Subject: Rover for liner leak surveys, 20 a year

We check landfill liners for holes after they have been covered. A transmitter drives current through any hole, and our crews walk the cover in lanes, measuring small voltages in the ground. We want a battery-driven wheeled rover that drives those lanes and takes the readings through four ground contacts, two differential pairs. We need 20 a year.

It should cover at least 14,000 m² in an eight-hour day on one charge, in lanes 1 m apart, over gravel or soil up to 1 m deep. It must climb 20° banks, clear 120 mm stones and carry 5 kg of extra instruments. Each reading needs a position good to 50 mm.

It travels in a van, so please stay within 1,400 mm long, 1,250 mm wide and 1,000 mm high, and within 100 kg loaded. It works in rain and dust (IP54), in wet and salty ground, and in air of up to 45 °C.

People work near it. Anyone on either side must be able to stop it, without relying on software. It must hold on a bank if power fails, and we must be able to push it when it is dead.

We will standardise on one satellite receiver, good to 20 mm: 104 mm across, with four M4 threads on a 78 mm circle. There are also two rod and two stub antennas with M16 x 1 studs. Our chargers suit 25.6 V packs.

We can pay about €25,000 each, with tooling spread over the first 40. We understand that you build field machines, with general machining, sheet-metal, welding and plastics shops, and outside suppliers for castings, forgings, extrusions, rubber, springs, finishing and electronics.

**Design reasoning**

**Lanes, banks and stones in numbers**

1. **Speed.** 14,000 m² in 1 m lanes is 14 km, or 0.49 m/s for eight hours. I plan for 0.6 m/s. That gives 17.3 km and leaves about a fifth for turns.

2. **Climbing.** At 100 kg, 20° and a rolling resistance of 0.15, the pull is 981 x (0.342 + 0.141) = 474 N. On a 200 mm radius that is 95 N m. With the centre of gravity about 270 mm up, the rear pair carries 70%, so each rear wheel needs 33 N m.

3. **Worst wheel load.** The rover may stand on two wheels: 490 N down on each, and 343 N sideways at a friction of 0.7.

**Wheels that are also the probes**

4. **Rolling contacts.** Probes that are pushed in at each metre for 2 s would cost 14,000 x 2 s = 7.8 h, the whole day. So the wheels are the electrodes. Each has 48 studs in 16 rows, and the contact centres lie 968 mm apart across and 480 mm along.

5. **One alloy, kept apart.** Studs, bars, pins and contact hoop are all stainless 316, so no second metal adds its own voltage. A nylon band carries them, 3.3 mm clear of the aluminium disc. A phenolic spacer and sleeves part the disc from the hub.

6. **A band that swells.** Nylon changes size with moisture. Twelve inserts therefore sit in radial slots of the disc, which centre and drive the band and allow 0.9% of movement.

7. **The signal's way in.** Each lead runs through the hollow axle to a slip ring. A printed drum and cover enclose it outside, so gravel cannot reach it.

**Turning without steering**

8. **Skid steering.** A steered 400 mm wheel at 30° sweeps 100 mm to each side, which would come off the hull. Skidding needs no joint. On the level, grip resists with 0.7 x 981 x 0.24 = 165 N m. Over the 0.968 m track that is 85 N a wheel, or 17 N m, and rolling adds 7. A 900 mm wheelbase also fits the van, but would need about 39 N m, so I take 480 mm.

9. **One drive per wheel.** A 24 V, 270 W motor and an 80:1 planetary gearbox give 0.64 x 80 x 0.8 = 41 N m against the 33 needed. The gearbox is rated at 44, and the driver limits the peak to 50. 4,000 rpm gives 1.05 m/s.

10. **Bearings take the stones.** Two 6205 bearings stand 45 mm apart. With a stone under the outer row of studs, the outer one sees (490 x 123.5 + 343 x 200) / 45 + 490 = 3.4 kN, against 7.8 static. A jaw coupling passes only torque to the gearbox.

11. **Clamping the wall.** Bearing housing and motor bracket grip the hull's side between them. The bracket is sand-cast A356: 80 a year do not repay a die.

12. **Brakes.** A spring-applied 0.5 N m brake on each motor gives 40 N m at the wheel, or 160 from all four. A 20° bank asks for 67 N m from all four together. If a wheel with its studs dug in is braked, its drive sees the gears' friction as well: 0.5 x 80 / 0.8 = 50 N m. Brakes of 1 N m would make that 100, above the coupling's 60 and the gearbox's 70 peak, and a broken drive no longer holds on a bank. Hand levers under the lid release them for pushing.

**A dry hull under a shell that grows**

13. **Hull.** Folded and welded aluminium 5052, 3 mm thick with 2 mm cross members, needs no tooling. Its floor is 140 mm up, and the drain's head leaves 134 mm.

14. **Shell.** An injection tool over a metre long costs six figures, at least €2,500 a rover over 40. Rotomoulding makes the hollow PA6 shell and its handle in one piece from a cheaper mould. PA6 may grow by 1.4%, or 7.4 mm at a corner foot, so the ten feet stand in slots.

15. **Lid.** It is thermoformed ASA with two latches. Ribs, keepers and hatch rails of folded sheet stiffen lid and deck, so that the hollow seal stays squeezed.

16. **Mast.** It is short, since height turns lean into position error. At 850 mm the receiver's top just clears the rod antennas' tips at 836. I size the tube for a 100 N push by hand.

**Power, stops and quiet readings**

17. **Energy.** Two packs hold 2 x 25.6 x 30 = 1,536 Wh. At an estimated 190 W that is 8.1 h.

18. **Stops.** A button on each flank has two contacts. One opens the first contactor's coil, the other the brakes' coils and that of a second contactor in series with the first. A single contactor that welds shut would leave a motor's 0.64 N m against the brake's 0.5. The control board closes neither contactor until both have reported open. Switches on the brake levers keep the drives off until all four levers are home.

19. **Cables.** Motor power runs below the trays, and the rear wheels' shielded electrode leads go forward along the hull's walls. The measuring board has its own metal box. Mast leads run inside the tube, and ties stand where cables cross edges.

**Making**

- Laser-cut and folded 5052: hull, end plates, trays, ribs, keepers, rails.
- Turned: axles, housings, hubs, studs, inserts, gearbox flanges.
- Laser-cut, then milled: discs and stud bars. The bands are sawn from cast nylon tube, turned and milled.
- Printed PA12: mast head, antenna base, lead covers and board hood, whose shapes would each need a tool.
- Bought: motors, gearboxes, brakes, encoders, couplings, slip rings, bearings, seals, packs, drivers, computer, radio, latches.

**Assembly and service**

1. Weld and coat the hull.
2. Lower in the four motor groups, then push the axle cartridges in from outside and screw them up.
3. Fit drivers, power units, harness and trays; close the ends.
4. Strap in the packs, then set the complete shell on its seal.
5. Slide on the wheels, pin them and plug in their leads.

Packs come out through the hatch. A wheel comes off after its lead cover, plug, set screws and pin.

**Check against the brief**

- Area: 17,280 m² before turns; met on paper, turning time to be tested.
- Eight hours: 8.1 h by estimate, a thin margin; to be tested. Above 192 W it needs larger packs.
- Readings: four contacts in two pairs, met while all wheels touch; through 1 m of cover, to be tested.
- 20° bank: met, 33 N m against 40 rated. Turning there adds up to 17, which makes 50: above the rating, and all that the driver allows. It is to be tested, and stronger drives are needed if it stalls.
- Stones: met on firm ground, with 131 to 134 mm on the studs' tips, as the rows pass below, and 121 with the studs sunk in up to the band; missed on softer ground, where the band sinks in by more than 1 mm. The sinkage in soil has to be measured, and the wheels' radius must grow by whatever is missing from 120, at some cost in torque.
- Instruments: 5 kg on the front tray, 8 N on each of six mounts; to be tested.
- Position: to be tested. The receiver gives 20 mm, but a 5° lean moves it 74 mm, which the inertial sensor must correct.
- Size: met, 1,225 x 1,108 x 850 mm of 1,400 x 1,250 x 1,000.
- Mass: open, to be weighed. The budget is 75 kg; the detailed pieces come to an estimated 86, or 91 loaded, which is too near 100 for an estimate. Any excess must come off hull and wheels.
- IP54: to be tested. Creep may leave only about 1.8 mm of squeeze at the lid's mid-sides; a leak there would call for a latch on each side.
- 45 °C: not shown yet, to be tested. How hot the closed hull gets in the sun must first be worked out, against the limits of packs and electronics. A plain inlet diode on the control board would reach 161 °C against 150 allowed, so an ideal diode of 20 milliohm takes its place. At 2.1 A it makes 2.1 x 2.1 x 0.02 = 0.09 W, which even at 100 K/W warms it by only 9 K.
- Wet, salty ground: stainless electrodes and sealed plugs; to be tested.
- Stopping from either side and holding: met by the circuit and brakes, with 160 N m against 67. A braked wheel that is dug in puts 50 N m on its drive, against the coupling's 60.
- Pushing: the levers free the brakes, but the force to turn four 80:1 gearboxes backwards is to be tested. If it is too high, the wheels must be made to uncouple.
- Receiver, antennas and charging voltage: met, with four M4 screws on 78 mm, four places for M16 x 1 studs and 25.6 V packs.
- Price: not costed, so €25,000 is unproven; parts, work and a fortieth of the tooling must be added up before release. Rotomoulding, folded sheet, sand casting and printing serve it.

One weak spot remains. Without suspension a wheel can lift and lose its reading. The measuring board therefore checks each wheel's contact, and the rover repeats a lost reading a little further on, without stopping. How many are lost on rough ground is to be tested; too many would call for a pivoting axle.

The model that follows doesn't have the larger wheels that soft soil may ask for. That miss stays open until the sinkage is measured, and the wheels' radius must be settled before the series is built.

design.py (build123d, millimetres) builds the pieces and their assembly, and ends with product, the parts list, where each made piece names the folder of its shop programs. Its other words: bodies: what moves as one, the first standing still; joins: how the copies of a body hold; joints: a tree, each at 0 in the pose drawn; after: joints that move first; holds_by: the pair that keeps a setting, or hand, or load; loose: taken away before the rest moves; stops: copies that meet at the end of a range; couples: gears, screws, belts and cables; rolls: how it runs on the floor; cables: drawn only; order: each copy with the way it comes from, and how far; show: about six seconds of the product at work; along: threaded on before the wire is fixed; carries: the load of its use; yearly: how many are made in a year; spec: the ratings, loads, sizes and flows of such a product; drives: what moves each axis; tools: tool points with their payload; unit: two parts of one bought reducer or screw. Part 1 of 5:

FILE: design.py
"""A skid-steer rover whose four studded wheels are the electrodes of a liner leak survey.

The nose points to -x and the rover's left side to -y."""

import functools
import math

from build123d import *


UP = (Align.CENTER, Align.CENTER, Align.MIN)
DOWN = (Align.CENTER, Align.CENTER, Align.MAX)
SIDES = (-1, 1)
TAP_DRILL = {3: 2.5, 4: 3.3, 5: 4.2, 6: 5, 8: 6.8}
PITCH = {3: 0.5, 4: 0.7, 5: 0.8, 6: 1, 8: 1.25}
CLEAR = {3: 3.4, 4: 4.5, 5: 5.5, 6: 6.6, 8: 9}
CLINCH_NUTS = {4: (5.4, 7.9, 2), 6: (8.7, 11, 4)}  # shank, body, height

# ---- Hull
HULL_LENGTH, HULL_WIDTH = 784, 760
GROUND_CLEARANCE, HULL_TOP = 140, 395
HULL_HEIGHT = HULL_TOP - GROUND_CLEARANCE
SHEET, THIN_SHEET = 3, 2
BEND_RADIUS = {SHEET: 4, THIN_SHEET: 2}
FLOOR = GROUND_CLEARANCE + SHEET
TOP_FLANGE = 28
FRAME_BAND, FRAME_GUSSET, FRAME_LIP_WIDTH, FRAME_LIP = 33, 80, HULL_WIDTH - 2 * TOP_FLANGE - 1, 26
SPACER = (12, 6.4, 2)  # in each screw hole of the foam gaskets, so that the screws clamp metal
END_GASKET, END_GASKET_FITTED, END_INSET = 3, SPACER[2], 20  # squeezed by a third
# Across, and above the hull's underside
END_SCREWS = [(side * (HULL_WIDTH / 2 - inset), z) for side in SIDES for inset, z in ((END_INSET, 64), (END_INSET, 144), (END_INSET, 224), (48, 215))]
EDGE_SCREWS = [(y, z) for z in (END_INSET, HULL_HEIGHT - END_INSET) for y in (-240, -80, 80, 240)]  # black
PLATE_SCREWS = END_SCREWS + EDGE_SCREWS
# The shell stands on ten feet, on a shelf along the top of each end plate. It is drilled dry, and then shrinks by 0.3% in the cold
# or grows by 1.4% in damp and sun, so the slots point to the middle of the rover. Three narrow slots guide it, which is just enough
# to fix its place; the other seven leave 1.5 to each side for the errors of hull and shell
SHELF, FOOT_AT, FOOT_YS = 31, 413, (-330, -165, 0, 165, 330)
SHELL_FEET = [(end * FOOT_AT, y) for end in SIDES for y in FOOT_YS]
SHELL_SHRINKS, SHELL_GROWS, GUIDE_SLOT, FREE_SLOT, FRONT_GUIDES, REAR_GUIDES = 0.003, 0.014, 9.3, 12, (0,), (-330, 330)
FOOT_FLATS, FOOT_SHOULDER, FOOT_PLAY, FOOT_STUD, FOOT_TAIL, FOOT_WASHER = 17, 9, 0.1, 19, 12, (18, 6.4, 1.6)
CLIP_HEIGHT, CLIP_REACH = 252, 15
SWITCH_AT, CHARGE_AT, VENT_AT, VENT_HOLE = (-270, 190), (-205, 190), (270, 190), 12.2
DRAIN_AT = (-100, 330)  # in the floor; water reaches it through the cross members' notches
BARREL, BARREL_FLATS, BARREL_PLAY = 22, 20, 0.3  # M22 x 1.5 with two flats, on the latches, the main switch and the charge socket
MEMBER_LENGTH, MEMBER_HEIGHT, MEMBER_FLANGE = HULL_WIDTH - 2 * SHEET - 0.4, 125, 28
MEMBER_INNER, MEMBER_OUTER, MEMBER_HOLE_LINE = 142, 338, 16
MEMBER_WINDOWS = [(0, 130), (-280, 130), (280, 130)]  # middle, length
MEMBER_WINDOW_HEIGHT, MEMBER_NOTCH = 88, 8
MEMBER_TOP = FLOOR + MEMBER_HEIGHT
BRIDGE_SIZE = (188, 36)  # ties the side wall to two cross members above each axle

# ---- Drives. A station is a distance from the middle of the rover, along the axle.
WHEELBASE, AXLE_HEIGHT = 480, 200
WHEELS = {"front left": (-1, -1, 172.5), "rear left": (1, -1, 10.5), "front right": (-1, 1, 82.5), "rear right": (1, 1, 105)}  # end, side, angle
WALL_AT = HULL_WIDTH / 2
PILOT, PILOT_PLAY, PILOT_LENGTH, WALL_HOLE = 70, 0.04, 15, 71  # H7/f7, the bearing housing and the gearbox's flange in the motor bracket
FLANGE_GASKET = 0.5
FLANGE_AT = WALL_AT + FLANGE_GASKET
HOUSING_CIRCLE, HOUSING_FLANGE, HOUSING_FLANGE_THICK, HOUSING_BARREL = 96, 112, 8, 66
HOUSING_FROM, HOUSING_TO = 348, 424
BEARING_BORE, BEARING_OD, BEARING_WIDTH, BEARING_SPAN = 25, 52, 15, 45  # 6205
BEARING_SEAT = BEARING_OD - 0.015  # M7
OUTER_BEARING_AT = 399
INNER_BEARING_AT = OUTER_BEARING_AT - BEARING_SPAN
SHOULDER_AT = OUTER_BEARING_AT + BEARING_WIDTH
CIRCLIP_GROOVE, CIRCLIP_WIDTH = 55, 2.15  # DIN 472, 52 x 2
SEAL_BORE, SEAL_OD, SEAL_WIDTH = 32, 47, 7  # DIN 3760
TAB_RADIUS, TAB_THICK, TAB_THREAD = 31.3, 2, 9
AXLE_FROM, AXLE_TO, AXLE_BORE = 271, 516, 12.7  # the bore of tube 1 1/2" x 1/2" wall
AXLE_CLIP_GROOVE, AXLE_CLIP_WIDTH, AXLE_CLIP_THICK = 23.9, 1.3, 1.2  # DIN 471, 25 x 1.2
# The electrode's lead enters the axle between hub and housing, and leaves it between slip ring and coupling
LEAD, LEAD_HOLE, LEAD_ANGLE, LEAD_IN_AT, LEAD_OUT_AT = 1.5, 5, 180, 430, 306.5
SLIP_RING_AT, SLIP_RING_LENGTH, SLIP_RING_COLLAR, SLIP_RING_OD, SLIP_ROTOR_OD = 313, 25, 8, 54, 34
SHAFT, SHAFT_LENGTH, SHAFT_COLLAR = 14, 35, (17, 5)  # of the gearbox
HUB_KEY, AXLE_KEY, SHAFT_KEY = (8, 7, 40, 4), (8, 7, 25, 4), (5, 5, 25, 3)  # DIN 6885: width, height, length, depth in the shaft
HUB_KEY_AT, AXLE_KEY_AT, KEY_PLAY, KEY_ANGLE, SET_ANGLE = 462, 286, 0.3, 45, 225
COUPLING_OD, COUPLING_HUB, COUPLING_GAP, COUPLING_NECK = 55, 30, 18, (40, 24)  # size 24/28
GEARBOX_AT, GEARBOX_OD, GEARBOX_LENGTH, GEARBOX_STAGES, GEARBOX_PILOT, GEARBOX_FACE_CIRCLE, GEARBOX_THREAD = 213, 60, 96, 72, 40, 52, 8
GEARBOX_FLANGE, GEARBOX_FLANGE_THICK, GEARBOX_CIRCLE, SPIGOT = 108, 6, 96, 3  # the ring between gearbox and bracket
GEAR_RATIO = 80
BRACKET_BODY, BRACKET_CORE, BRACKET_END, BRACKET_FLANGE, BRACKET_BELOW, BRACKET_FILLET = 82, 74, 8, 10, 51, 4
BRACKET_AT = GEARBOX_AT + GEARBOX_FLANGE_THICK
BRACKET_LENGTH = WALL_AT - SHEET - BRACKET_AT
BRACKET_ANGLES, BRACKET_POCKET = (30, 150), (11, 2.8)  # two screws hold the bracket while the housing is out
BRACKET_WINDOW, BRACKET_WINDOW_AT = (44, 100), 71
MOTOR_LENGTH, MOTOR_OD, MOTOR_FLANGE, MOTOR_CIRCLE, MOTOR_SHAFT, ADAPTER_FLANGE = 52, 76, 80, 92, 8, 10
MOTOR_AT = GEARBOX_AT - GEARBOX_LENGTH
BRAKE_AT = MOTOR_AT - MOTOR_LENGTH
BRAKE_OD, BRAKE_LENGTH, BRAKE_CIRCLE, ENCODER_LENGTH = 56, 29, 48, 13
# The hub of the encoder's magnet slides onto the motor's shaft behind the brake, flush with its end, and is set on a flat
MAGNET_OD, MAGNET_LENGTH, MAGNET_PLAY, MOTOR_TAIL, TAIL_FLAT = 16, 7, 0.02, 8, 0.5
MAGNET_AT = BRAKE_AT - BRAKE_LENGTH - MOTOR_TAIL
RELEASE_PIVOT, RELEASE_YOKE, RELEASE_WIDTH, RELEASE_TAIL, RELEASE_SWING, RELEASE_LEAN, RELEASE_REACH = 22, 60, 6, 14, 12, 38, 128  # the brake's hand lever
RELEASE_SWITCH, RELEASE_SWITCH_ANGLE = (6.4, 20, 10), -40  # closed only while that lever is home

# ---- Wheels. Studs, bars, pins and hoop are the electrode, all of one alloy; the nylon band keeps them from the disc.
HUB_FROM, HUB_TO, HUB_BOSS, HUB_FLANGE, HUB_FLANGE_THICK, HUB_NOSE = 436, 503, 44, 108, 13, 56
HUB_CIRCLE, HUB_SET_AT = 90, 490
HUB_RELIEF, HUB_RELIEF_CIRCLE = 22, 80
LINCH_PIN_AT = HUB_TO + 4.3
DISC_AT, DISC_THICK, DISC_OD, DISC_BORE = 462, 8, 346, 62
INSULATOR_THICK, INSULATOR_OD, INSULATOR_SKIRT, INSULATOR_NOSE = 5, 114, 10, 13  # skirt and nose lengthen the way of a wet film
INSULATOR_AT = DISC_AT - INSULATOR_THICK
SLEEVE_OD, SLEEVE_COLLAR, SLEEVE_COLLAR_THICK = 11, 20, 5
HUB_WASHER = (16, 8.4, 1.6)  # ISO 7089 M8
SPOKES, SPOKE_WIDTH, WINDOW_INNER, WINDOW_OUTER, WINDOW_CORNER = 8, 12, 57, 148, 11
CUTOUT_RADIUS, CUTOUT_OFFSET, CUTOUT_SLOT, CUTOUT_SQUARE, CUTOUT_PITCH = 101, 13, (60, 12), 14, 23
RIM_SCREWS, RIM_CIRCLE = 12, 328
# Each rim screw tightens on a flanged insert, which comes through the band's web from behind and on through a radial slot of the disc.
# No preload goes through nylon; the slots' flanks centre and drive the band, and let it swell or dry by 0.9%
RIM_SLOT, RIM_HOLE, RIM_TIGHT, RIM_PLAY, RIM_FLATS, RIM_FLANGE, RIM_WASHER = (11, 8.2), 8, 0.05, 0.15, 12, 2.5, (12.5, 5.3, 1)
BAND_FROM, BAND_TO, BAND_OUTER, BAND_INNER = 426, 542, 187.5, 181.5
BAND_WEB_THICK, BAND_WEB_BORE, BAND_FILLET, BAND_WINDOW, BAND_WINDOW_ARC = 10, 312, 2, 10, 5.4
BARS, BAR_WIDTH, BAR_BOSS, BAR_THICK, BAR_ANGLE, BAR_FACE = 16, 10, 15, 5, 4, 181.3  # the ribs inside the band
BAR_COLLAR, BAR_COLLAR_HEIGHT, BAR_COLLAR_EDGE = 10.8, 4, 0.3  # tapped collars, which stand in the band's holes
STUD_ROWS, STUD_TIP, STUD_HEIGHT, STUD_SEAT = (438, 484, 530), 9, 13, 187
STUD_FLATS, STUD_HEXAGON = 13, 4.5  # the foot of the taper takes a spanner
STUD_SHOULDER, STUD_THREAD, STUD_PITCH, STUD_SHANK, STUD_RELIEF, SPOT_FACE = 11, 8, 1, 9.5, (6.7, 1.3), 16
PIN_RADIUS, PIN_HEAD, PIN_HEIGHT = 180, 9, 12
HOOP_AT, HOOP_WIDTH, HOOP_THICK, HOOP_END = 446.5, 8, 1.5, 1.5  # its ends pass the first and last bar by so many degrees
PLUG_OD, PLUG_FROM, PLUG_JOINT, PLUG_TO, TIES_AT = 10, 78, 108, 142, (94, 128)  # radii along a spoke
# The lead is shut in all the way: a drum on the hub laps the bearing housing, so that nothing winds into the gap between them,
# and a cover behind a spoke takes the lead from the drum's spout over plug and terminal to the hoop
GUARD_FROM, GUARD_GAP, GUARD_WALL, GUARD_PLATE, GUARD_CIRCLE, GUARD_ANGLE = 416, 1, 2.5, 3, 92, 112.5
SPOUT_FROM, SPOUT_REACH, SPOUT_SLIT, LEAD_TURN_AT = 425, 61, 2.4, 67
COVER_FROM, COVER_WALL, COVER_PLAY, COVER_LIP, COVER_BOX, COVER_BOX_SIDE, COVER_BOX_AT = 58, 2, 0.2, 2, (145, 172), 19, 432

DECK, SHELL_FOOT, SHELL_WALL = 553, 403, 4
RIVET_NUT_HEAD = (13, 1.5)
BULB_WIDTH, BULB_FITTED, BULB_SHOULDER, BULB_WALL, BULB_CORNER = 12, 8.5, 2.5, 1.5, 20  # the hollow seals under shell and lid: 12 high when free, in gaps of 8
SHELL_SEAL_SIZE = (758, 726)
# One row for each station from the nose round to the tail: the share of the way to its neighbours over which it
# blends, then the points where eight crease lines cross it, from the deck's edge over the flank to the underside.
SHELL_ROWS = [
    (0.45, (-420, 0, DECK), (-512, 0, 495), (-532, 0, 422), (-576, 0, 418), (-594, 0, 382), (-540, 0, 372), (-475, 0, 372), (-430, 0, SHELL_FOOT)),
    (0.35, (-418, 200, DECK), (-506, 210, 496), (-528, 200, 424), (-574, 232, 424), (-596, 260, 394), (-545, 262, 378), (-485, 262, 376), (-430, 260, SHELL_FOOT)),
    (0.22, (-402, 304, DECK), (-466, 324, 506), (-478, 330, 486), (-496, 342, 482), (-516, 362, 462), (-508, 366, 428), (-492, 364, 396), (-440, 350, SHELL_FOOT)),
    (0.30, (-365, 322, DECK), (-374, 352, 542), (-378, 370, 535), (-382, 386, 528), (-386, 402, 519), (-378, 426, 460), (-390, 411, 430), (-410, 392, SHELL_FOOT)),
    (0.10, (-280, 322, DECK), (-280, 352, 544), (-280, 370, 538), (-280, 388, 533), (-280, 408, 526), (-280, 432, 458), (-280, 416, 430), (-280, 398, SHELL_FOOT)),
    (0.10, (300, 322, DECK), (300, 352, 544), (300, 370, 538), (300, 388, 533), (300, 408, 526), (300, 432, 458), (300, 416, 430), (300, 398, SHELL_FOOT)),
    (0.35, (430, 322, DECK), (436, 352, 549), (440, 372, 546), (444, 392, 543), (450, 414, 540), (422, 424, 484), (418, 411, 444), (408, 396, SHELL_FOOT)),
    (0.25, (464, 290, DECK), (478, 318, 556), (488, 338, 558), (502, 360, 556), (528, 402, 541), (512, 374, 492), (468, 386, 455), (434, 378, SHELL_FOOT)),
    (0.20, (490, 214, DECK), (560, 182, 616), (580, 202, 650), (602, 206, 650), (644, 206, 637), (608, 182, 592), (560, 182, 522), (456, 200, SHELL_FOOT)),
    (0.30, (490, 0, DECK), (560, 0, 616), (580, 0, 650), (602, 0, 650), (644, 0, 637), (608, 0, 592), (560, 0, 522), (456, 0, SHELL_FOOT)),
]
SHELL_BLENDS = (16, 16, 12, 12, 14, 16, 22, 12)  # how far the rounding of each crease reaches
HANDLE_EDGE, HANDLE_EDGE_BLEND = 5, 26  # this crease is acute along the handle, and its rounding reaches further
HANDLE_OPENING = (1, 6)  # the creases behind which the tail is open
COAMING, COAMING_HEIGHT, COAMING_CORNER, COAMING_FILLET = (756, 604), 11, 30, 6
COAMING_TOP = DECK + COAMING_HEIGHT
HATCH, HATCH_X, OPENING, OPENING_CORNER = (618, 480), -16, (720, 696), 30
RIVET_NUT_HOLE = 9
STOP_X, STOP_HOLE, STOP_DISC, STOP_DISC_THICK = 8, 22.5, 52, 0.3

LID_SIZE, LID_CORNER, LID_FOOT, LID_EDGE, LID_WALL = (770, 618), 30, 556, 569, 3.7
CROWN_SIZE, CROWN_X, CROWN_TOP = (604, 444), -16, 581
RIDGE_SIZE, RIDGE_X, RIDGE_Y, RIDGE_TOP, RIDGE_SLOPE = (534, 64), -12, 163, 593, 1.2
STRIP_SIZE, STRIP_CORNER, STRIP_THICK = (520, 54), 10, 1.5
LATCH_XS = (-297, 265)
LATCH_FLANGE, LATCH_TOP = 28, 3.6
LATCH_GASKET, LATCH_GASKET_FITTED = 2, 1.6
LID_SEAL_SIZE, LID_SEAL_X = (677, 520), -8.5  # where the lid's underside is level all round
CAM_REACH, CAM_THICK, CAM_RAMP, CAM_SECTOR = 38, 6, 4.5, (-35, 12)  # the ramp draws the lid down onto its seal
# A rib under each latch keys its barrel and carries its pull to the lid's sides. Its deep flange goes into the hatch
# only when the lid is the right way round
LID_RIB_LENGTH, LID_RIB_TOP, LID_RIB_DEPTH, LID_RIB_END, LID_RIB_WINDOW, LID_RIB_WINDOW_AT = 440, (-17, 22), 42, 16, (76, 16), 25
# Each cam pulls on a keeper, which spans the end of the hatch
KEEPER_AT, KEEPER_LENGTH, KEEPER_SIZE, KEEPER_SCREWS = 26, 480, (26, 20), [(x, 11) for x in (-210, -70, 70, 210)]
# A rail under each long side of the hatch holds the deck up against the lid's seal; its screws stand inside the seal
HATCH_RAIL_Y, HATCH_RAIL_LENGTH, HATCH_RAIL_SIZE, HATCH_RAIL_SCREWS = KEEPER_LENGTH / 2 + 2, 630, (26, 30), [(x, 6) for x in (-300, -100, 100, 300)]

# ---- Mast and antennas
MAST_X, MAST_TUBE, MAST_WALL, MAST_FOOT, MAST_FOOT_THICK, MAST_TOP = 450, 25, 1.5, 42, 6, 734
MAST_SPIGOT, MAST_BORE, MAST_THREAD, MAST_THREAD_LENGTH = 44, 10, 20, 18
MAST_PLATE, MAST_PLATE_X = (90, 140, 5), -23  # spreads a knock on the mast over the deck
MAST_KNOB_AT, HEAD_SCREW_BELOW = 584, 16
GROMMET_HOLE, GROMMETS_AT = 10, {180: 696, 270: 681}  # angle and height
MAST_LEADS, MAST_LEAD, MAST_LEAD_RADIUS = [(270, 1.7), (180, 1.7), (180, -1.7)], 3, 2  # each lead's grommet and its place in it
HEAD_DIAMETER, HEAD_CONE, HEAD_HEIGHT, HEAD_SPIGOT, RECEIVER_CIRCLE = 110, 52, 68, 30, 78
HEAD_NECK, FLUTE, FLUTE_CIRCLE, FLUTE_ANGLE = 96, 5, 94, 14  # a flute stands to each side of each receiver screw
ARM_REACH, ARM_DISC, ARM_WIDTH, ARM_THICK, CAMERA_REACH = 93, 76, 44, 6, 61
RECEIVER_SIZE, RECEIVER_BASE, RECEIVER_CAP, RECEIVER_TAB = 104, 12, 36, (20, 4)
PUCK_DIAMETER, PUCK_HEIGHT = 56, 13
BASE_AT, BASE_SIZE, BASE_CORNER, BASE_TOP, BASE_ROOF = (424, -363), 80, 14, 566, 4
BASE_SCREWS, BASE_SEAT, BACKING_AT = [(-32, 0), (32, 0), (0, 32)], 559, 525
ROD_PLACES, STUB_PLACES = [(-17, 17), (17, -17)], [(-17, -17), (17, 17)]
ROD_DIAMETER, ROD_LENGTH, STUB_DIAMETER, STUB_TOP, STUB_LENGTH, FERRULE = 20, 270, 32, 22, 64, 40
SOCKET, SOCKET_LENGTH = 16, 11  # the antennas' hollow studs
SOCKET_FLATS, NUT_PLAY = 19, 0.4  # hexagonal pockets hold their nuts; the rods are tightened by their flats and the stubs by their square tops

# ---- Batteries and electronics
BATTERY, BATTERY_Y, MAT_THICK = (281, 156, 150), 88, 8
BATTERY_AT = FLOOR + 0.7 * MAT_THICK
BATTERY_TOP = BATTERY_AT + BATTERY[2]
STRAP_WIDTH, STRAP_REACH, STRAP_KNOB, STRAP_KNOB_NECK = 36, 170, 32, 42
STOP_ANGLE, STOP_ANGLE_LENGTH, STOP_ANGLE_HOLES = 30, 240, [(-90, 17), (90, 17)]
BATTERY_PLAY, FLARE, FLARE_ANGLE, DIVIDER_LENGTH = 1.5, 20, 22, 180  # stops and divider catch a pack that comes down 8 off its place
STOP_ANGLE_Y = BATTERY_Y + BATTERY[1] / 2 + BATTERY_PLAY
MOUNT_YS, MOUNT_SIZE, MOUNT_STUD = (-200, 0, 200), 15, 10
MOUNT_SPAN = MEMBER_OUTER - MEMBER_INNER - 2 * MEMBER_HOLE_LINE
TRAY_SIZE, TRAY_EDGE, TRAY_NOTCH, TRAY_NOTCH_Y = (180, 460), 14, (38, 100), 64
TRAY_WINDOW = (64, 76)
TRAY_AT = MEMBER_TOP + MOUNT_SIZE
TRAY_TOP = TRAY_AT + THIN_SHEET
DRIVER_Y, DRIVER_SIZE, DRIVER_HOLES = 140, (100, 64, 30), [(-56, 0), (56, 0)]
DRIVER_PLUGS, DRIVER_PLUG_PITCH, DRIVER_PLUG_HEIGHT = ("across", "encoder", "motor", "along", "supply"), 14, 8
BOX_SIZE, BOX_WALL, BOX_FLOOR, BOX_CORNER, BOX_X = (120, 150, 34), 4, 5, 12, 12
BOX_SCREWS = [(i * (BOX_SIZE[0] / 2 - 4.5), j * (BOX_SIZE[1] / 2 - 4.5)) for i in SIDES for j in SIDES]
BOX_PORTS, BOX_PORT_HEIGHT, BOX_PORT, PLUG_LENGTH = (-15, 15), 24, 8, 30
BOARD_SIZE, BOARD_THICK, BOARD_SPACER = (90, 120), 1.6, 6
BOARD_HOLES = [(i * 40, j * 55) for i in SIDES for j in SIDES]
CONTROL_AT, STANDOFF = (18, 0), 10
HOOD_SIZE, HOOD_X, HOOD_WALL, HOOD_MOUTH, HOOD_EAR = (124, 132, 66), 8, 2, (24, 42), (14, 3)  # keeps drips and rain off the control board
HOOD_SCREWS = [(CONTROL_AT[0], side * (HOOD_SIZE[1] / 2 + 7)) for side in SIDES]
CONTROL_PLUGS = {"supply": (-22, -51), "coil": (-37, -38), "drive rail": (-37, -21), "left stop": (18, -51), "right stop": (18, 51), "computer": (-20, 51), "CAN": (-37, 36),
                 "front left": (37, -30), "rear left": (37, -10), "rear right": (37, 10), "front right": (37, 30)}
MEASURING_PLUGS = [(x, side * 52) for side in SIDES for x in BOX_PORTS] + [(-36, 0)]
# Bought units: size, middle on their tray or on the floor, and the two tapped holes in their base
COMPUTER, COMPUTER_AT, COMPUTER_HOLES = (120, 90, 44), (30, 132), [(-45, -30), (45, 30)]
RADIO, RADIO_AT, RADIO_HOLES = (110, 80, 28), (30, -132), [(-45, -30), (45, 30)]
CONTACTOR_HEIGHT, CONTACTOR_AT, SECOND_CONTACTOR_AT, CONTACTOR_HOLES = 58, (85, -330), (-3, -233), [(-26, 0), (26, 0)]  # the second stands across the rover
FUSE, FUSE_AT, FUSE_HOLES = (76, 30, 30), (95, -286), [(-30, 0), (30, 0)]
COMBINER, COMBINER_AT, COMBINER_HOLES = (100, 56, 24), (70, -234), [(-40, -18), (40, 18)]
CHOPPER, CHOPPER_AT, CHOPPER_HOLES = (110, 50, 24), (-81, -232), [(-45, -15), (45, 15)]
DIODE, DIODE_AT, DIODE_HOLES = (64, 32, 24), (31, -318), [(-26, 0), (26, 0)]  # it stands across the rover
BLOCK, BLOCK_AT, BLOCK_HOLES = (140, 80, 30), (-60, -308), [(-45, -30), (45, 30)]
CONVERTER, CONVERTER_AT, CONVERTER_HOLES = (110, 70, 30), (0, 270), [(-45, -25), (45, 25)]
TERMINAL_PITCH, TERMINAL_HEIGHT, SWITCH_DEPTH = 20, 8, 44

# ---- Harness. Ties hold each cable clear of every edge that it crosses, and take its weight off its plugs.
TIE_HOLE, TIE_FOOT, TIE_BAND, TIE_PAD = 6.5, 3.5, (4.8, 1.2), 19
PUSHED_TIES, BONDED_TIES = {"Signal tie": 5, "Motor tie": 7, "Pair tie": 9, "Loom tie": 14, "Power tie": 16.5}, {"Wall tie": 5, "Coax tie": 7.5, "Strap tie": 16.5}  # round bundles of these sizes
TIE_SIZES = {**PUSHED_TIES, **BONDED_TIES}
FLANGE_TIES = {"encoder": 126, "motor": 140, "feeds": 262, "side": 300}  # across, to both sides on a cross member's top
LOW_TIES, HIGH_TIES, WEB_TIE_HEIGHT = (72, 205), (72, 186, 208), 47  # on its web, under and over its middle
LANE_Y, LANE_TIES, CROSSING_X, CROSSING_TIES, UNIT_TIE, LINK_TIE = 216, (-80, 60), -42, (170, 84), (20, 182), (81, 30)  # on a tray
TRAY_GROMMET, TRAY_GROMMET_AT, BRAKE_LEAD = (14, 2), (-62, 135), 4
WALL_TIES, SHELL_TIES, SHELL_TIE_X, STRAP_TIE_X = {"electrode": (170, 300), "stop": (70, 360)}, {"mast": 80, "antennas": -230}, 376, 128


# ---------------------------------------------------------------- Helpers
def polar(radius, angle):
    return radius * math.cos(math.radians(angle)), radius * math.sin(math.radians(angle))


def circle_of(diameter, count, start=0):
    return [polar(diameter / 2, start + 360 * k / count) for k in range(count)]


def shifted(points, by):
    return [(x + by[0], y + by[1]) for x, y in points]


def contour(steps, start, edge, way):
    """(r, z) along cylinders (diameter, end) that follow each other, with their edges chamfered. way: 1 outside, -1 in a bore."""
    points = []
    for k, (d, end) in enumerate(steps):
        r = d / 2
        for z, into, other in ((start, 1, k - 1), (end, -1, k + 1)):
            step = way * (r - steps[other][0] / 2) if 0 <= other < len(steps) else math.inf
            size = min(edge, round(step, 3)) if step > 0.2 else 0
            points += [(r - way * size, z), (r, z + into * size)][::into] if size else [(r, z)]
        start = end
    return list(dict.fromkeys((round(r, 3), round(z, 3)) for r, z in points))


def profile(outside, bore=(), start=0, edge=0.5):
    """Outer and inner contour of a turned piece."""
    return contour(outside, start, edge, 1), contour(bore, start, edge, -1)


def turned(outer, inner):
    """The half section to revolve about z."""
    with BuildSketch(Plane.XZ) as section:
        with BuildLine():
            Polyline(*outer, *(inner or [(0, outer[0][1]), (0, outer[-1][1])])[::-1], close=True)
        make_face()
    return section.sketch


def folded(line, thickness):
    """The section of a sheet that is bent along x; line runs through the middle of its thickness."""
    with BuildSketch(Plane.YZ) as section:
        with BuildLine():
            FilletPolyline(*line, radius=BEND_RADIUS[thickness] + thickness / 2)
        trace(line_width=thickness)
    return section.sketch


def drilled(d, depth, core=None):
    """A blind hole down from z = 0, with the drill's point. A tapped one goes on at its core diameter."""
    end = depth + (1.5 * PITCH[d] + 0.5 if core else 0)
    r = (core or d) / 2
    with BuildPart(mode=Mode.PRIVATE) as hole:
        revolve(turned([(0, -end - 0.6 * r), (r, -end)] + [(r, -depth)] * bool(core) + [(d / 2, -depth)] * bool(core) + [(d / 2, 0)], [(0, 0)]), Axis.Z)
    return hole.part


def tapped(d, depth):
    return drilled(d, depth, TAP_DRILL[d])


def pierce(points, d, plane=Plane.XY, depth=30):
    """Round holes through the piece that is being built, to both sides of the plane."""
    with BuildPart(mode=Mode.PRIVATE) as holes:
        with Locations(*[plane.location * Pos(x, y) for x, y in points]):
            Cylinder(d / 2, 2 * depth)
    return holes.part


def rod(d, low, high):
    return Solid.make_cylinder(d / 2, high - low, Plane.XY.offset(low))


def radial(angle, radius, z):
    """z points away from the axle and x along it."""
    return Plane((*polar(radius, angle), z), (0, 0, 1), (*polar(1, angle), 0)).location


def keyway(key, shaft, at):
    """A key's seat, milled into a shaft along z."""
    width, height, length, depth = key
    plane = Plane((*polar(shaft / 2 - depth, KEY_ANGLE), at), (0, 0, 1), (*polar(1, KEY_ANGLE), 0))
    with BuildPart(mode=Mode.PRIVATE) as seat:
        with BuildSketch(plane):
            SlotOverall(length, width)
        extrude(amount=height)
    return seat.part


def key_slot(key, shaft, low, high):
    """The slot for that key in a hub."""
    width, height, _, depth = key
    return Rot(0, 0, KEY_ANGLE) * Pos(0, -width / 2, low) * Solid.make_box(shaft / 2 - depth + height + KEY_PLAY, width, high - low)


def flatted(points, play=0):
    """A barrel's section, or with play the cut-out that keeps it from turning."""
    with BuildSketch(mode=Mode.PRIVATE) as section:
        with Locations(*points):
            Circle((BARREL + play) / 2)
        with Locations(*[(x, y + side * (BARREL_FLATS + play + 2) / 2) for x, y in points for side in SIDES]):
            Rectangle(BARREL, 2, mode=Mode.SUBTRACT)
    return section.sketch


# ---------------------------------------------------------------- Hull
TUB_HALF, TUB_TOP = (HULL_WIDTH - SHEET) / 2, HULL_HEIGHT - SHEET / 2
TUB_LINE = [(TOP_FLANGE - WALL_AT, TUB_TOP), (-TUB_HALF, TUB_TOP), (-TUB_HALF, SHEET / 2), (TUB_HALF, SHEET / 2), (TUB_HALF, TUB_TOP), (WALL_AT - TOP_FLANGE, TUB_TOP)]
AXLE_HOLES = [(end * WHEELBASE / 2, AXLE_HEIGHT - GROUND_CLEARANCE) for end in SIDES]
ANGLE_SCREWS = [(x, side * (STOP_ANGLE_Y + y)) for side in SIDES for x, y in STOP_ANGLE_HOLES]
FLOOR_UNITS = ((CONTACTOR_HOLES, CONTACTOR_AT), (FUSE_HOLES, FUSE_AT), (COMBINER_HOLES, COMBINER_AT), (CHOPPER_HOLES, CHOPPER_AT), (BLOCK_HOLES, BLOCK_AT), (CONVERTER_HOLES, CONVERTER_AT),
               ([(-y, x) for x, y in DIODE_HOLES], DIODE_AT), ([(-y, x) for x, y in CONTACTOR_HOLES], SECOND_CONTACTOR_AT))
FLOOR_SCREWS = [p for holes, at in FLOOR_UNITS for p in shifted(holes, at)]
HOUSING_SCREWS, BRACKET_SCREWS = circle_of(HOUSING_CIRCLE, 6), [polar(HOUSING_CIRCLE / 2, angle) for angle in BRACKET_ANGLES]


def make_hull_tub():
    with BuildPart() as tub:
        extrude(folded(TUB_LINE, SHEET), HULL_LENGTH / 2, both=True)
        for points, d in (([(0, 0)], WALL_HOLE), (HOUSING_SCREWS, CLEAR[8]), (BRACKET_SCREWS, CLEAR[5])):
            add(pierce([p for axle in AXLE_HOLES for p in shifted(points, axle)], d, Plane.XZ, HULL_WIDTH), mode=Mode.SUBTRACT)
        add(pierce([(0, CLIP_HEIGHT - GROUND_CLEARANCE)], CLEAR[6], Plane.XZ, HULL_WIDTH), mode=Mode.SUBTRACT)
        add([pierce(ANGLE_SCREWS, CLEAR[6]), pierce(FLOOR_SCREWS, CLEAR[5]), pierce([DRAIN_AT], VENT_HOLE)], mode=Mode.SUBTRACT)
    return tub.part


def hull_section():
    with BuildSketch() as section:
        RectangleRounded(HULL_WIDTH, HULL_HEIGHT, BEND_RADIUS[SHEET] + SHEET, align=(Align.CENTER, Align.MIN))
    return section.sketch


def hull_window():
    with BuildSketch() as window:
        with Locations((0, HULL_HEIGHT / 2)):
            Rectangle(HULL_WIDTH - 2 * FRAME_BAND, HULL_HEIGHT - 2 * FRAME_BAND)
        fillet(window.vertices().group_by(Axis.Y)[-1], FRAME_GUSSET)
        fillet(window.vertices().group_by(Axis.Y)[0], 20)
    return window.sketch


FRAME_AT = HULL_LENGTH / 2 + SHEET
FRAME_LINE = [(0, SHEET / 2), (TUB_TOP, SHEET / 2), (TUB_TOP, FRAME_LIP)]


def make_end_frame():
    with BuildPart() as frame:
        extrude(hull_section(), SHEET)
        with Locations((0, HULL_HEIGHT)):
            Box(FRAME_LIP_WIDTH + 8, 2 * 10, 20, mode=Mode.SUBTRACT)  # relief at each end of the lip, shut by the weld
        extrude(folded(FRAME_LINE, SHEET), FRAME_LIP_WIDTH / 2, both=True)
        extrude(hull_window(), SHEET, mode=Mode.SUBTRACT)
        add(pierce(PLATE_SCREWS, CLINCH_NUTS[6][0]), mode=Mode.SUBTRACT)
    return frame.part


def make_end_gasket():
    with BuildPart() as gasket:
        extrude(hull_section(), END_GASKET)
        extrude(hull_window(), END_GASKET, mode=Mode.SUBTRACT)
        add(pierce(PLATE_SCREWS, SPACER[0]), mode=Mode.SUBTRACT)
    return gasket.part


PLATE_AT = FRAME_AT + END_GASKET_FITTED
PLATE_LINE = [(0, THIN_SHEET / 2), (HULL_HEIGHT - THIN_SHEET / 2, THIN_SHEET / 2), (HULL_HEIGHT - THIN_SHEET / 2, SHELF)]


def end_plate(guides):
    with BuildPart(mode=Mode.PRIVATE) as plate:
        extrude(folded(PLATE_LINE, THIN_SHEET), HULL_WIDTH / 2, both=True)
        fillet(plate.edges().filter_by(Axis.Z).group_by(Axis.Y)[0], BEND_RADIUS[SHEET] + SHEET)
        fillet(plate.edges().filter_by(Axis.Y).group_by(Axis.Z)[-1], 10)
        add(pierce(PLATE_SCREWS, CLEAR[6]), mode=Mode.SUBTRACT)
        with BuildSketch(Plane.XZ.offset(-HULL_HEIGHT)):
            for y in FOOT_YS:
                middle = 1 + (SHELL_GROWS - SHELL_SHRINKS) / 2
                with Locations((y * middle, FOOT_AT * middle - PLATE_AT)):
                    SlotCenterToCenter((SHELL_GROWS + SHELL_SHRINKS) * math.hypot(FOOT_AT, y), GUIDE_SLOT if y in guides else FREE_SLOT, rotation=math.degrees(math.atan2(FOOT_AT, y)))
        extrude(amount=THIN_SHEET, mode=Mode.SUBTRACT)
    return plate.part


def make_front_plate():
    with BuildPart() as plate:
        add(end_plate(FRONT_GUIDES))
    return plate.part


def make_rear_plate():
    with BuildPart() as plate:
        add(end_plate(REAR_GUIDES))
        extrude(flatted([SWITCH_AT, CHARGE_AT], BARREL_PLAY), THIN_SHEET, mode=Mode.SUBTRACT)
        add(pierce([VENT_AT], VENT_HOLE), mode=Mode.SUBTRACT)
    return plate.part


MEMBER_HALF = (MEMBER_HEIGHT - THIN_SHEET) / 2
MEMBER_LINE = [(-MEMBER_HALF, MEMBER_FLANGE), (-MEMBER_HALF, THIN_SHEET / 2), (MEMBER_HALF, THIN_SHEET / 2), (MEMBER_HALF, MEMBER_FLANGE)]
DRIVER_SCREWS = [p for side in SIDES for p in shifted(DRIVER_HOLES, (side * DRIVER_Y, 0))]


def make_cross_member():
    with BuildPart() as member:
        extrude(folded(MEMBER_LINE, THIN_SHEET), MEMBER_LENGTH / 2, both=True)
        with Locations(*[(side * MEMBER_LENGTH / 2, -MEMBER_HEIGHT / 2) for side in SIDES]):
            Box(2 * MEMBER_NOTCH, 2 * MEMBER_NOTCH, 4 * MEMBER_FLANGE, mode=Mode.SUBTRACT)  # clears the tub's bends
        with BuildSketch():
            for middle, length in MEMBER_WINDOWS:
                with Locations((middle, 0)):
                    RectangleRounded(length, MEMBER_WINDOW_HEIGHT, 20)
        extrude(amount=THIN_SHEET, mode=Mode.SUBTRACT)
        add(pierce(DRIVER_SCREWS, CLINCH_NUTS[4][0]), mode=Mode.SUBTRACT)
        add(pierce([(side * y, up * WEB_TIE_HEIGHT) for up, ys in zip(SIDES, (LOW_TIES, HIGH_TIES)) for y in ys for side in SIDES], TIE_HOLE), mode=Mode.SUBTRACT)
        for ys, d in (((-BATTERY_Y, BATTERY_Y), CLINCH_NUTS[6][0]), (MOUNT_YS, CLINCH_NUTS[4][0]), ([side * y for y in FLANGE_TIES.values() for side in SIDES], TIE_HOLE)):
            add(pierce([(y, MEMBER_HOLE_LINE) for y in ys], d, Plane.XZ.offset(-MEMBER_HALF), 5), mode=Mode.SUBTRACT)
    return member.part


def make_axle_bridge():
    with BuildPart() as bridge:
        with BuildSketch() as outline:
            Rectangle(*BRIDGE_SIZE, align=(Align.CENTER, Align.MAX))
            fillet(outline.vertices().group_by(Axis.Y)[0], 10)
        extrude(amount=SHEET)
    return bridge.part


FOOT_COLLAR = SHELL_FOOT - RIVET_NUT_HEAD[1] - HULL_TOP
FOOT_NUT_AT = -THIN_SHEET - FOOT_PLAY  # nut and washer tighten on the shoulder and leave the shelf free to slide
FOOT_RELIEF = (4.7, 1.6)
SHELL_FOOT_PROFILE = profile([(6, FOOT_NUT_AT - FOOT_RELIEF[1]), (FOOT_RELIEF[0], FOOT_NUT_AT), (FOOT_SHOULDER, 0), (FOOT_FLATS + 2.6, FOOT_COLLAR),
                              (FOOT_RELIEF[0], FOOT_COLLAR + FOOT_RELIEF[1]), (6, FOOT_COLLAR + FOOT_STUD)], start=FOOT_NUT_AT - FOOT_TAIL)


def make_shell_foot():
    with BuildPart() as foot:
        revolve(turned(*SHELL_FOOT_PROFILE), Axis.Z)
        with BuildSketch():
            RegularPolygon(FOOT_FLATS / 2, 6, major_radius=False)
        extrude(amount=FOOT_COLLAR + FOOT_STUD, both=True, mode=Mode.INTERSECT)
    return foot.part


# ---------------------------------------------------------------- Drives
HOUSING_PROFILE = profile(
    [(PILOT - 1, -FLANGE_GASKET - SHEET - PILOT_LENGTH), (PILOT - PILOT_PLAY, 0), (HOUSING_FLANGE, HOUSING_FLANGE_THICK), (HOUSING_BARREL, HOUSING_TO - FLANGE_AT)],
    [(BEARING_SEAT, SHOULDER_AT - FLANGE_AT), (44, HOUSING_TO - FLANGE_AT - SEAL_WIDTH), (SEAL_OD, HOUSING_TO - FLANGE_AT)],
    HOUSING_FROM - FLANGE_AT, 0.8)
CIRCLIP_SEAT = [INNER_BEARING_AT - FLANGE_AT - CIRCLIP_WIDTH, INNER_BEARING_AT - FLANGE_AT]
TAB_AT = polar(TAB_RADIUS, 90)  # the screw that keeps the slip ring's case from turning


def make_bearing_housing():
    with BuildPart() as housing:
        revolve(turned(*HOUSING_PROFILE), Axis.Z)
        add(rod(CIRCLIP_GROOVE, *CIRCLIP_SEAT), mode=Mode.SUBTRACT)
        add(pierce(HOUSING_SCREWS, CLEAR[8]), mode=Mode.SUBTRACT)
        add([Pos(x, y) * Rot(180, 0, 0) * drilled(*BRACKET_POCKET) for x, y in BRACKET_SCREWS], mode=Mode.SUBTRACT)
        add(Pos(*TAB_AT, HOUSING_FROM - FLANGE_AT) * Rot(180, 0, 0) * tapped(3, TAB_THREAD), mode=Mode.SUBTRACT)
    return housing.part


def make_flange_gasket():
    with BuildPart() as gasket:
        add(make_ring(HOUSING_FLANGE, PILOT + 0.5, FLANGE_GASKET))
        add([pierce(HOUSING_SCREWS, 8.4), pierce(BRACKET_SCREWS, 10)], mode=Mode.SUBTRACT)
    return gasket.part


SPACER_PROFILE = profile([(31, BEARING_SPAN - BEARING_WIDTH)], [(BEARING_BORE + 0.2, BEARING_SPAN - BEARING_WIDTH)], edge=0.3)


def make_bearing_spacer():
    with BuildPart() as spacer:
        revolve(turned(*SPACER_PROFILE), Axis.Z)
    return spacer.part


AXLE_LENGTH = AXLE_TO - AXLE_FROM
SEAT, SLIDING = BEARING_BORE + 0.01, BEARING_BORE - 0.04  # k6 under the bearings, f7 in the hub
AXLE_CLIP_SEAT = [INNER_BEARING_AT - AXLE_FROM - AXLE_CLIP_WIDTH, INNER_BEARING_AT - AXLE_FROM]
# The collar's edge is only broken where the bearing abuts, and has a long lead-in for the seal on the hub's side
AXLE_PROFILE = ([(d / 2, station - AXLE_FROM) for d, station in (
    (SLIDING - 1.6, AXLE_FROM), (SLIDING, AXLE_FROM + 0.8), (SLIDING, INNER_BEARING_AT - AXLE_CLIP_WIDTH), (SEAT, INNER_BEARING_AT), (SEAT, SHOULDER_AT), (SEAL_BORE - 0.4, SHOULDER_AT), (SEAL_BORE, SHOULDER_AT + 0.2),
    (SEAL_BORE, HUB_FROM - 2), (SEAL_BORE - 2, HUB_FROM), (SLIDING, HUB_FROM), (SLIDING, AXLE_TO - 0.8), (SLIDING - 1.6, AXLE_TO))], contour([(AXLE_BORE, AXLE_LENGTH)], 0, 0.8, -1))

def make_axle():
    with BuildPart() as axle:
        revolve(turned(*AXLE_PROFILE), Axis.Z)
        add(rod(SEAL_BORE, *AXLE_CLIP_SEAT) - rod(AXLE_CLIP_GROOVE, *AXLE_CLIP_SEAT), mode=Mode.SUBTRACT)
        add([keyway(HUB_KEY, BEARING_BORE, HUB_KEY_AT - AXLE_FROM), keyway(AXLE_KEY, BEARING_BORE, AXLE_KEY_AT - AXLE_FROM)], mode=Mode.SUBTRACT)
        add(Rot(0, 0, KEY_ANGLE) * pierce([(0, LINCH_PIN_AT - AXLE_FROM)], 5, Plane.YZ), mode=Mode.SUBTRACT)
        add(Rot(0, 0, LEAD_ANGLE) * pierce([(0, at - AXLE_FROM) for at in (LEAD_IN_AT, LEAD_OUT_AT)], LEAD_HOLE, Plane.YZ.offset(SEAL_BORE / 2), SEAL_BORE / 2), mode=Mode.SUBTRACT)
    return axle.part


GEARBOX_SCREWS, GEARBOX_FACE_SCREWS, MOTOR_SCREWS = circle_of(GEARBOX_CIRCLE, 4), circle_of(GEARBOX_FACE_CIRCLE, 4, 45), circle_of(MOTOR_CIRCLE, 4, 45)
BRAKE_SCREWS, ENCODER_SCREWS = circle_of(BRAKE_CIRCLE, 3, 30), circle_of(BRAKE_CIRCLE, 3, 90)
BRACKET_SEAT = BRACKET_LENGTH - PILOT_LENGTH


def bracket_bore(stock=0):
    """(r, z) from the seat of the gearbox's flange through the cored bell to the housing's seat."""
    return [(PILOT / 2 - stock, BRACKET_END - stock * 2), (BRACKET_CORE / 2, BRACKET_END + 4), (BRACKET_CORE / 2, BRACKET_SEAT - 4), (PILOT / 2 - stock, BRACKET_SEAT + stock * 2)]


def bracket_body(stock=0):
    """The bell with its flanges, parted along its axis, with stock on its two faces."""
    r, end, flange = BRACKET_BODY / 2, BRACKET_END, BRACKET_LENGTH - BRACKET_FLANGE
    outer = [(GEARBOX_FLANGE / 2, -stock), (GEARBOX_FLANGE / 2, end), (r, end + 3), (r, flange - 3), (HOUSING_FLANGE / 2, flange), (HOUSING_FLANGE / 2, BRACKET_LENGTH + stock)]
    with BuildSketch(Plane.XZ) as section:
        Polygon((0, -stock), *outer, (0, BRACKET_LENGTH + stock), align=None)
        fillet(section.vertices().filter_by(lambda v: abs(v.X - r) < 0.001), BRACKET_FILLET)
    with BuildPart(mode=Mode.PRIVATE) as body:
        revolve(section.sketch, Axis.Z)
        with Locations((0, -BRACKET_BELOW, BRACKET_LENGTH)):
            Box(HOUSING_FLANGE, 20, 4 * BRACKET_FLANGE, align=(Align.CENTER, Align.MAX, Align.CENTER), mode=Mode.SUBTRACT)  # clears the tub's bend
        for side in SIDES:
            with BuildSketch(Plane((0, side * 24, BRACKET_WINDOW_AT), (1, 0, 0), (0, side, 0))):
                RectangleRounded(*BRACKET_WINDOW, 12)
            extrude(amount=20, taper=-3, mode=Mode.SUBTRACT)
    return body.part


def make_motor_bracket():
    with BuildPart() as bracket:
        add(bracket_body())
        mouths = contour([(PILOT, BRACKET_END)], 0, 0.5, -1)[:2], contour([(PILOT, BRACKET_LENGTH)], 0, 1, -1)[2:]
        revolve(turned(mouths[0] + bracket_bore() + mouths[1], []), Axis.Z, mode=Mode.SUBTRACT)
        wall = Plane.XY.offset(BRACKET_LENGTH)
        add([pierce(GEARBOX_SCREWS, 6, depth=BRACKET_END + 6), pierce(HOUSING_SCREWS, 8, wall, BRACKET_FLANGE + 6), pierce(BRACKET_SCREWS, 5, wall, BRACKET_FLANGE + 6)], mode=Mode.SUBTRACT)
    return bracket.part


GEARBOX_FLANGE_TOP = GEARBOX_FLANGE_THICK + SPIGOT
GEARBOX_FLANGE_PROFILE = profile([(GEARBOX_FLANGE, GEARBOX_FLANGE_THICK), (PILOT - PILOT_PLAY, GEARBOX_FLANGE_TOP)], [(GEARBOX_PILOT, GEARBOX_FLANGE_TOP)])


def make_gearbox_flange():
    with BuildPart() as flange:
        revolve(turned(*GEARBOX_FLANGE_PROFILE), Axis.Z)
        add([pierce(GEARBOX_FACE_SCREWS, CLEAR[5]), pierce(GEARBOX_SCREWS, CLEAR[6])], mode=Mode.SUBTRACT)
    return flange.part


# ---------------------------------------------------------------- Wheels; z = 0 is the hub flange's face or the disc's back
HUB_PROFILE = profile([(HUB_BOSS, -HUB_FLANGE_THICK), (HUB_FLANGE, 0), (HUB_NOSE - 0.1, HUB_TO - INSULATOR_AT)], [(BEARING_BORE, HUB_TO - INSULATOR_AT)], HUB_FROM - INSULATOR_AT, 1)
HUB_SCREWS, HUB_RELIEFS = circle_of(HUB_CIRCLE, 4), circle_of(HUB_RELIEF_CIRCLE, 4, 45)
GUARD_SCREWS, HUB_BACK = circle_of(GUARD_CIRCLE, 2, GUARD_ANGLE), INSULATOR_AT - HUB_FLANGE_THICK


def make_hub():
    with BuildPart() as hub:
        revolve(turned(*HUB_PROFILE), Axis.Z)
        add(key_slot(HUB_KEY, BEARING_BORE, HUB_FROM - INSULATOR_AT, HUB_TO - INSULATOR_AT), mode=Mode.SUBTRACT)
        add([pierce(HUB_SCREWS, 8), pierce(HUB_RELIEFS, HUB_RELIEF), pierce(GUARD_SCREWS, 4)], mode=Mode.SUBTRACT)
        add([pierce([(0, HUB_SET_AT - INSULATOR_AT)], 6, plane) for plane in (Plane.XZ, Plane.YZ)], mode=Mode.SUBTRACT)
    return hub.part


INSULATOR_END = INSULATOR_THICK + DISC_THICK + INSULATOR_NOSE
INSULATOR_PROFILE = profile([(INSULATOR_OD, INSULATOR_THICK), (DISC_BORE - 0.2, INSULATOR_END)], [(HUB_FLANGE + 0.4, 0), (HUB_NOSE, INSULATOR_END)], -INSULATOR_SKIRT)


def make_hub_insulator():
    with BuildPart() as insulator:
        revolve(turned(*INSULATOR_PROFILE), Axis.Z)
        add(pierce(HUB_SCREWS, SLEEVE_OD), mode=Mode.SUBTRACT)
    return insulator.part


SLEEVE_PROFILE = profile([(SLEEVE_OD - 0.2, 0), (SLEEVE_COLLAR, SLEEVE_COLLAR_THICK)], [(8.2, SLEEVE_COLLAR_THICK)], -DISC_THICK - 4, 0.3)


def make_bolt_sleeve():
    with BuildPart() as sleeve:
        revolve(turned(*SLEEVE_PROFILE), Axis.Z)
    return sleeve.part


def make_spoked_disc():
    sector = 360 / SPOKES
    with BuildSketch() as window:
        Circle(WINDOW_OUTER)
        Circle(WINDOW_INNER, mode=Mode.SUBTRACT)
        Polygon((0, 0), (DISC_OD, 0), polar(DISC_OD, sector), align=None, mode=Mode.INTERSECT)
        for angle in (0, sector):
            Rectangle(2 * DISC_OD, SPOKE_WIDTH, rotation=angle, mode=Mode.SUBTRACT)
        fillet(window.vertices(), WINDOW_CORNER)
    with BuildPart() as disc:
        with BuildSketch():
            Circle(DISC_OD / 2)
            Circle(DISC_BORE / 2, mode=Mode.SUBTRACT)
            add([Rot(0, 0, k * sector) * window.sketch for k in range(SPOKES - 1)], mode=Mode.SUBTRACT)
            with Locations(Rot(0, 0, -sector / 2) * Pos(CUTOUT_RADIUS, 0)):  # the filled sector
                with Locations((0, CUTOUT_OFFSET)):
                    RectangleRounded(*CUTOUT_SLOT, 1, mode=Mode.SUBTRACT)
                with Locations(*[(k * CUTOUT_PITCH, -CUTOUT_OFFSET) for k in (-1, 0, 1)]):
                    RectangleRounded(CUTOUT_SQUARE, CUTOUT_SQUARE, 1, mode=Mode.SUBTRACT)
            with PolarLocations(RIM_CIRCLE / 2, RIM_SCREWS):
                SlotOverall(*RIM_SLOT, mode=Mode.SUBTRACT)
        extrude(amount=DISC_THICK)
        add(pierce(HUB_SCREWS, SLEEVE_OD), mode=Mode.SUBTRACT)
    return disc.part


BAR_ANGLES = [BAR_ANGLE + 360 * k / BARS for k in range(BARS)]
BAND_LOW, BAND_HIGH = BAND_FROM - DISC_AT, BAND_TO - DISC_AT
STUD_SEATS = [(angle, row - DISC_AT) for angle in BAR_ANGLES for row in STUD_ROWS]
RIM_POINTS = circle_of(RIM_CIRCLE, RIM_SCREWS)
WINDOW_RADIUS = BAND_INNER - BAND_WINDOW / 2


def make_band():
    web = [(BAND_INNER, -BAND_WEB_THICK), (BAND_WEB_BORE / 2, -BAND_WEB_THICK), (BAND_WEB_BORE / 2, 0), (BAND_INNER, 0)]
    with BuildSketch(Plane.XZ) as section:
        Polygon((BAND_OUTER, BAND_LOW), (BAND_OUTER, BAND_HIGH), (BAND_INNER, BAND_HIGH), *web[::-1], (BAND_INNER, BAND_LOW), align=None)
        fillet(section.vertices().filter_by(lambda v: abs(v.X - BAND_INNER) < 0.001 and BAND_LOW + 1 < v.Y < BAND_HIGH - 1), BAND_FILLET)
    with BuildPart() as band:
        revolve(section.sketch, Axis.Z)
        with BuildSketch(Plane.XY.offset(BAND_FILLET + 1)):  # the bars pass through the web
            for angle in BAR_ANGLES:
                SlotArc(CenterArc((0, 0), WINDOW_RADIUS, angle - BAND_WINDOW_ARC / 2, BAND_WINDOW_ARC), BAND_WINDOW - 0.04)
        extrude(amount=-BAND_WEB_THICK - 2 * BAND_FILLET - 2, mode=Mode.SUBTRACT)
        add(pierce(RIM_POINTS, RIM_HOLE), mode=Mode.SUBTRACT)
        seat = rod(STUD_SHOULDER, -10, 0) + rod(SPOT_FACE, 0, 2)
        add([radial(angle, STUD_SEAT, z) * seat for angle, z in STUD_SEATS], mode=Mode.SUBTRACT)
    return band.part


RIM_SEAT = DISC_THICK + RIM_PLAY
RIM_INSERT_PROFILE = profile([(RIM_FLATS + 1.8, -BAND_WEB_THICK), (RIM_HOLE + RIM_TIGHT, RIM_SEAT)], start=-BAND_WEB_THICK - RIM_FLANGE, edge=0.3)
RIM_THREAD = 10


def make_rim_insert():
    with BuildPart() as insert:
        revolve(turned(*RIM_INSERT_PROFILE), Axis.Z)
        with BuildSketch():
            RegularPolygon(RIM_FLATS / 2, 6, major_radius=False)
        extrude(amount=BAND_WEB_THICK + RIM_FLANGE, both=True, mode=Mode.INTERSECT)
        add(Pos(0, 0, RIM_SEAT) * tapped(5, RIM_THREAD), mode=Mode.SUBTRACT)
    return insert.part


BAR_SEATS, BAR_HEIGHT = [(row - DISC_AT, 0) for row in STUD_ROWS], BAR_THICK + BAR_COLLAR_HEIGHT


def make_stud_bar():
    """x runs along the axle; z = 0 is the side away from the band."""
    with BuildPart() as bar:
        with BuildSketch() as outline:
            with Locations((BAND_LOW, 0)):
                Rectangle(BAND_HIGH - BAND_LOW, BAR_WIDTH, align=(Align.MIN, Align.CENTER))
            with Locations(*BAR_SEATS):
                Circle(BAR_BOSS / 2)
            fillet(outline.vertices().filter_by(lambda v: BAND_LOW + 1 < v.X < BAND_HIGH - 1 and abs(v.Y) > 1), 8)
        extrude(amount=BAR_THICK)
        with BuildSketch(Plane.XY.offset(BAR_THICK)):
            with Locations(*BAR_SEATS):
                Circle(BAR_COLLAR / 2)
        extrude(amount=BAR_COLLAR_HEIGHT)
        fillet(bar.edges(Select.LAST).group_by(Axis.Z)[0].filter_by(lambda e: e.is_closed), BAR_COLLAR_EDGE)
        chamfer(bar.edges().group_by(Axis.Z)[-1], BAR_COLLAR_EDGE)
        add([pierce(BAR_SEATS, STUD_THREAD), pierce([(HOOP_AT - DISC_AT, 0)], 4)], mode=Mode.SUBTRACT)
    return bar.part


# The shoulder tightens on the bar's collar inside the band's hole, so neither preload nor current goes through nylon.
# Studs go in slowly, to 10 N m, with the thread wet with medium threadlocker, which also keeps it from galling; the shoulder stays bare.
STUD_BUTT = BAR_FACE + BAR_COLLAR_HEIGHT - STUD_SEAT
STUD_END, STUD_NECK = STUD_BUTT - STUD_SHANK, STUD_BUTT - STUD_RELIEF[1]
STUD_PROFILE = ([(d / 2, z) for d, z in (
    (STUD_THREAD - 1.2, STUD_END), (STUD_THREAD, STUD_END + 0.6), (STUD_THREAD, STUD_NECK), (STUD_RELIEF[0], STUD_NECK), (STUD_RELIEF[0], STUD_BUTT), (STUD_SHOULDER - 0.7, STUD_BUTT),
    (STUD_SHOULDER - 0.1, STUD_BUTT + 0.3), (STUD_SHOULDER - 0.1, 0), (STUD_FLATS + 2, 0), (STUD_FLATS + 2, STUD_HEXAGON), (STUD_FLATS - 0.2, STUD_HEXAGON + 1), (STUD_TIP, STUD_HEIGHT - 1), (STUD_TIP - 2, STUD_HEIGHT))], [])


def make_stud():
    with BuildPart() as stud:
        revolve(turned(*STUD_PROFILE), Axis.Z)
        with BuildSketch():
            RegularPolygon(STUD_FLATS / 2, 6, major_radius=False)
        extrude(amount=STUD_HEIGHT, both=True, mode=Mode.INTERSECT)
    return stud.part


PIN_PROFILE = ([(PIN_HEAD / 2, 0), (PIN_HEAD / 2, PIN_HEIGHT - 3), (PIN_HEAD / 2 - 0.7, PIN_HEIGHT - 1), (PIN_HEAD / 2 - 2.2, PIN_HEIGHT)], [])


def make_side_pin():
    with BuildPart() as pin:
        revolve(turned(*PIN_PROFILE), Axis.Z)
    return pin.part


BAR_BACK = BAR_FACE - BAR_THICK
HOOP_INNER, HOOP_ARC = BAR_BACK - HOOP_THICK, 360 - 360 / BARS + 2 * HOOP_END
HOOP_ANGLES = [LEAD_ANGLE + angle for angle in BAR_ANGLES]  # the first screw takes the lead


def make_contact_hoop():
    with BuildPart() as hoop:
        with BuildSketch(Plane.XZ):
            with Locations((HOOP_INNER, 0)):
                Rectangle(HOOP_THICK, HOOP_WIDTH, align=(Align.MIN, Align.CENTER))
        revolve(axis=Axis.Z, revolution_arc=HOOP_ARC)
        add([radial(HOOP_END + angle - BAR_ANGLE, HOOP_INNER, 0) * rod(CLEAR[4], -3, 3) for angle in BAR_ANGLES], mode=Mode.SUBTRACT)
    return hoop.part


def make_wrap_guard():
    """z is the station."""
    bore, plate = HOUSING_BARREL + 2 * GUARD_GAP, HUB_BACK - GUARD_PLATE
    with BuildPart() as guard:
        with BuildSketch(Plane.XY.offset(plate)):
            SlotCenterToCenter(GUARD_CIRCLE, 12, rotation=GUARD_ANGLE)
        extrude(amount=GUARD_PLATE)
        add(rod(bore + 2 * GUARD_WALL, GUARD_FROM, HUB_BACK))
        with Locations(Rot(0, 0, LEAD_ANGLE) * Pos(0, 0, SPOUT_FROM)):
            Box(SPOUT_REACH, SPOKE_WIDTH, plate - SPOUT_FROM, align=(Align.MIN, Align.CENTER, Align.MIN))
        with Locations(Rot(0, 0, LEAD_ANGLE) * Pos(0, 0, GUARD_FROM)):
            Box(SPOUT_REACH, SPOUT_SLIT, LEAD_IN_AT + LEAD - GUARD_FROM, align=(Align.MIN, Align.CENTER, Align.MIN), mode=Mode.SUBTRACT)  # takes the lead as the wheel slides on
        revolve(turned(contour([(bore, plate), (HUB_BOSS + 0.4, HUB_BACK)], GUARD_FROM, 0.8, -1), []), Axis.Z, mode=Mode.SUBTRACT)
        add(pierce(GUARD_SCREWS, CLEAR[4], Plane.XY.offset(HUB_BACK)), mode=Mode.SUBTRACT)
    return guard.part


COVER_HALF, COVER_BACK = SPOKE_WIDTH / 2 + COVER_PLAY + COVER_WALL, DISC_AT - PLUG_OD - COVER_PLAY - COVER_WALL
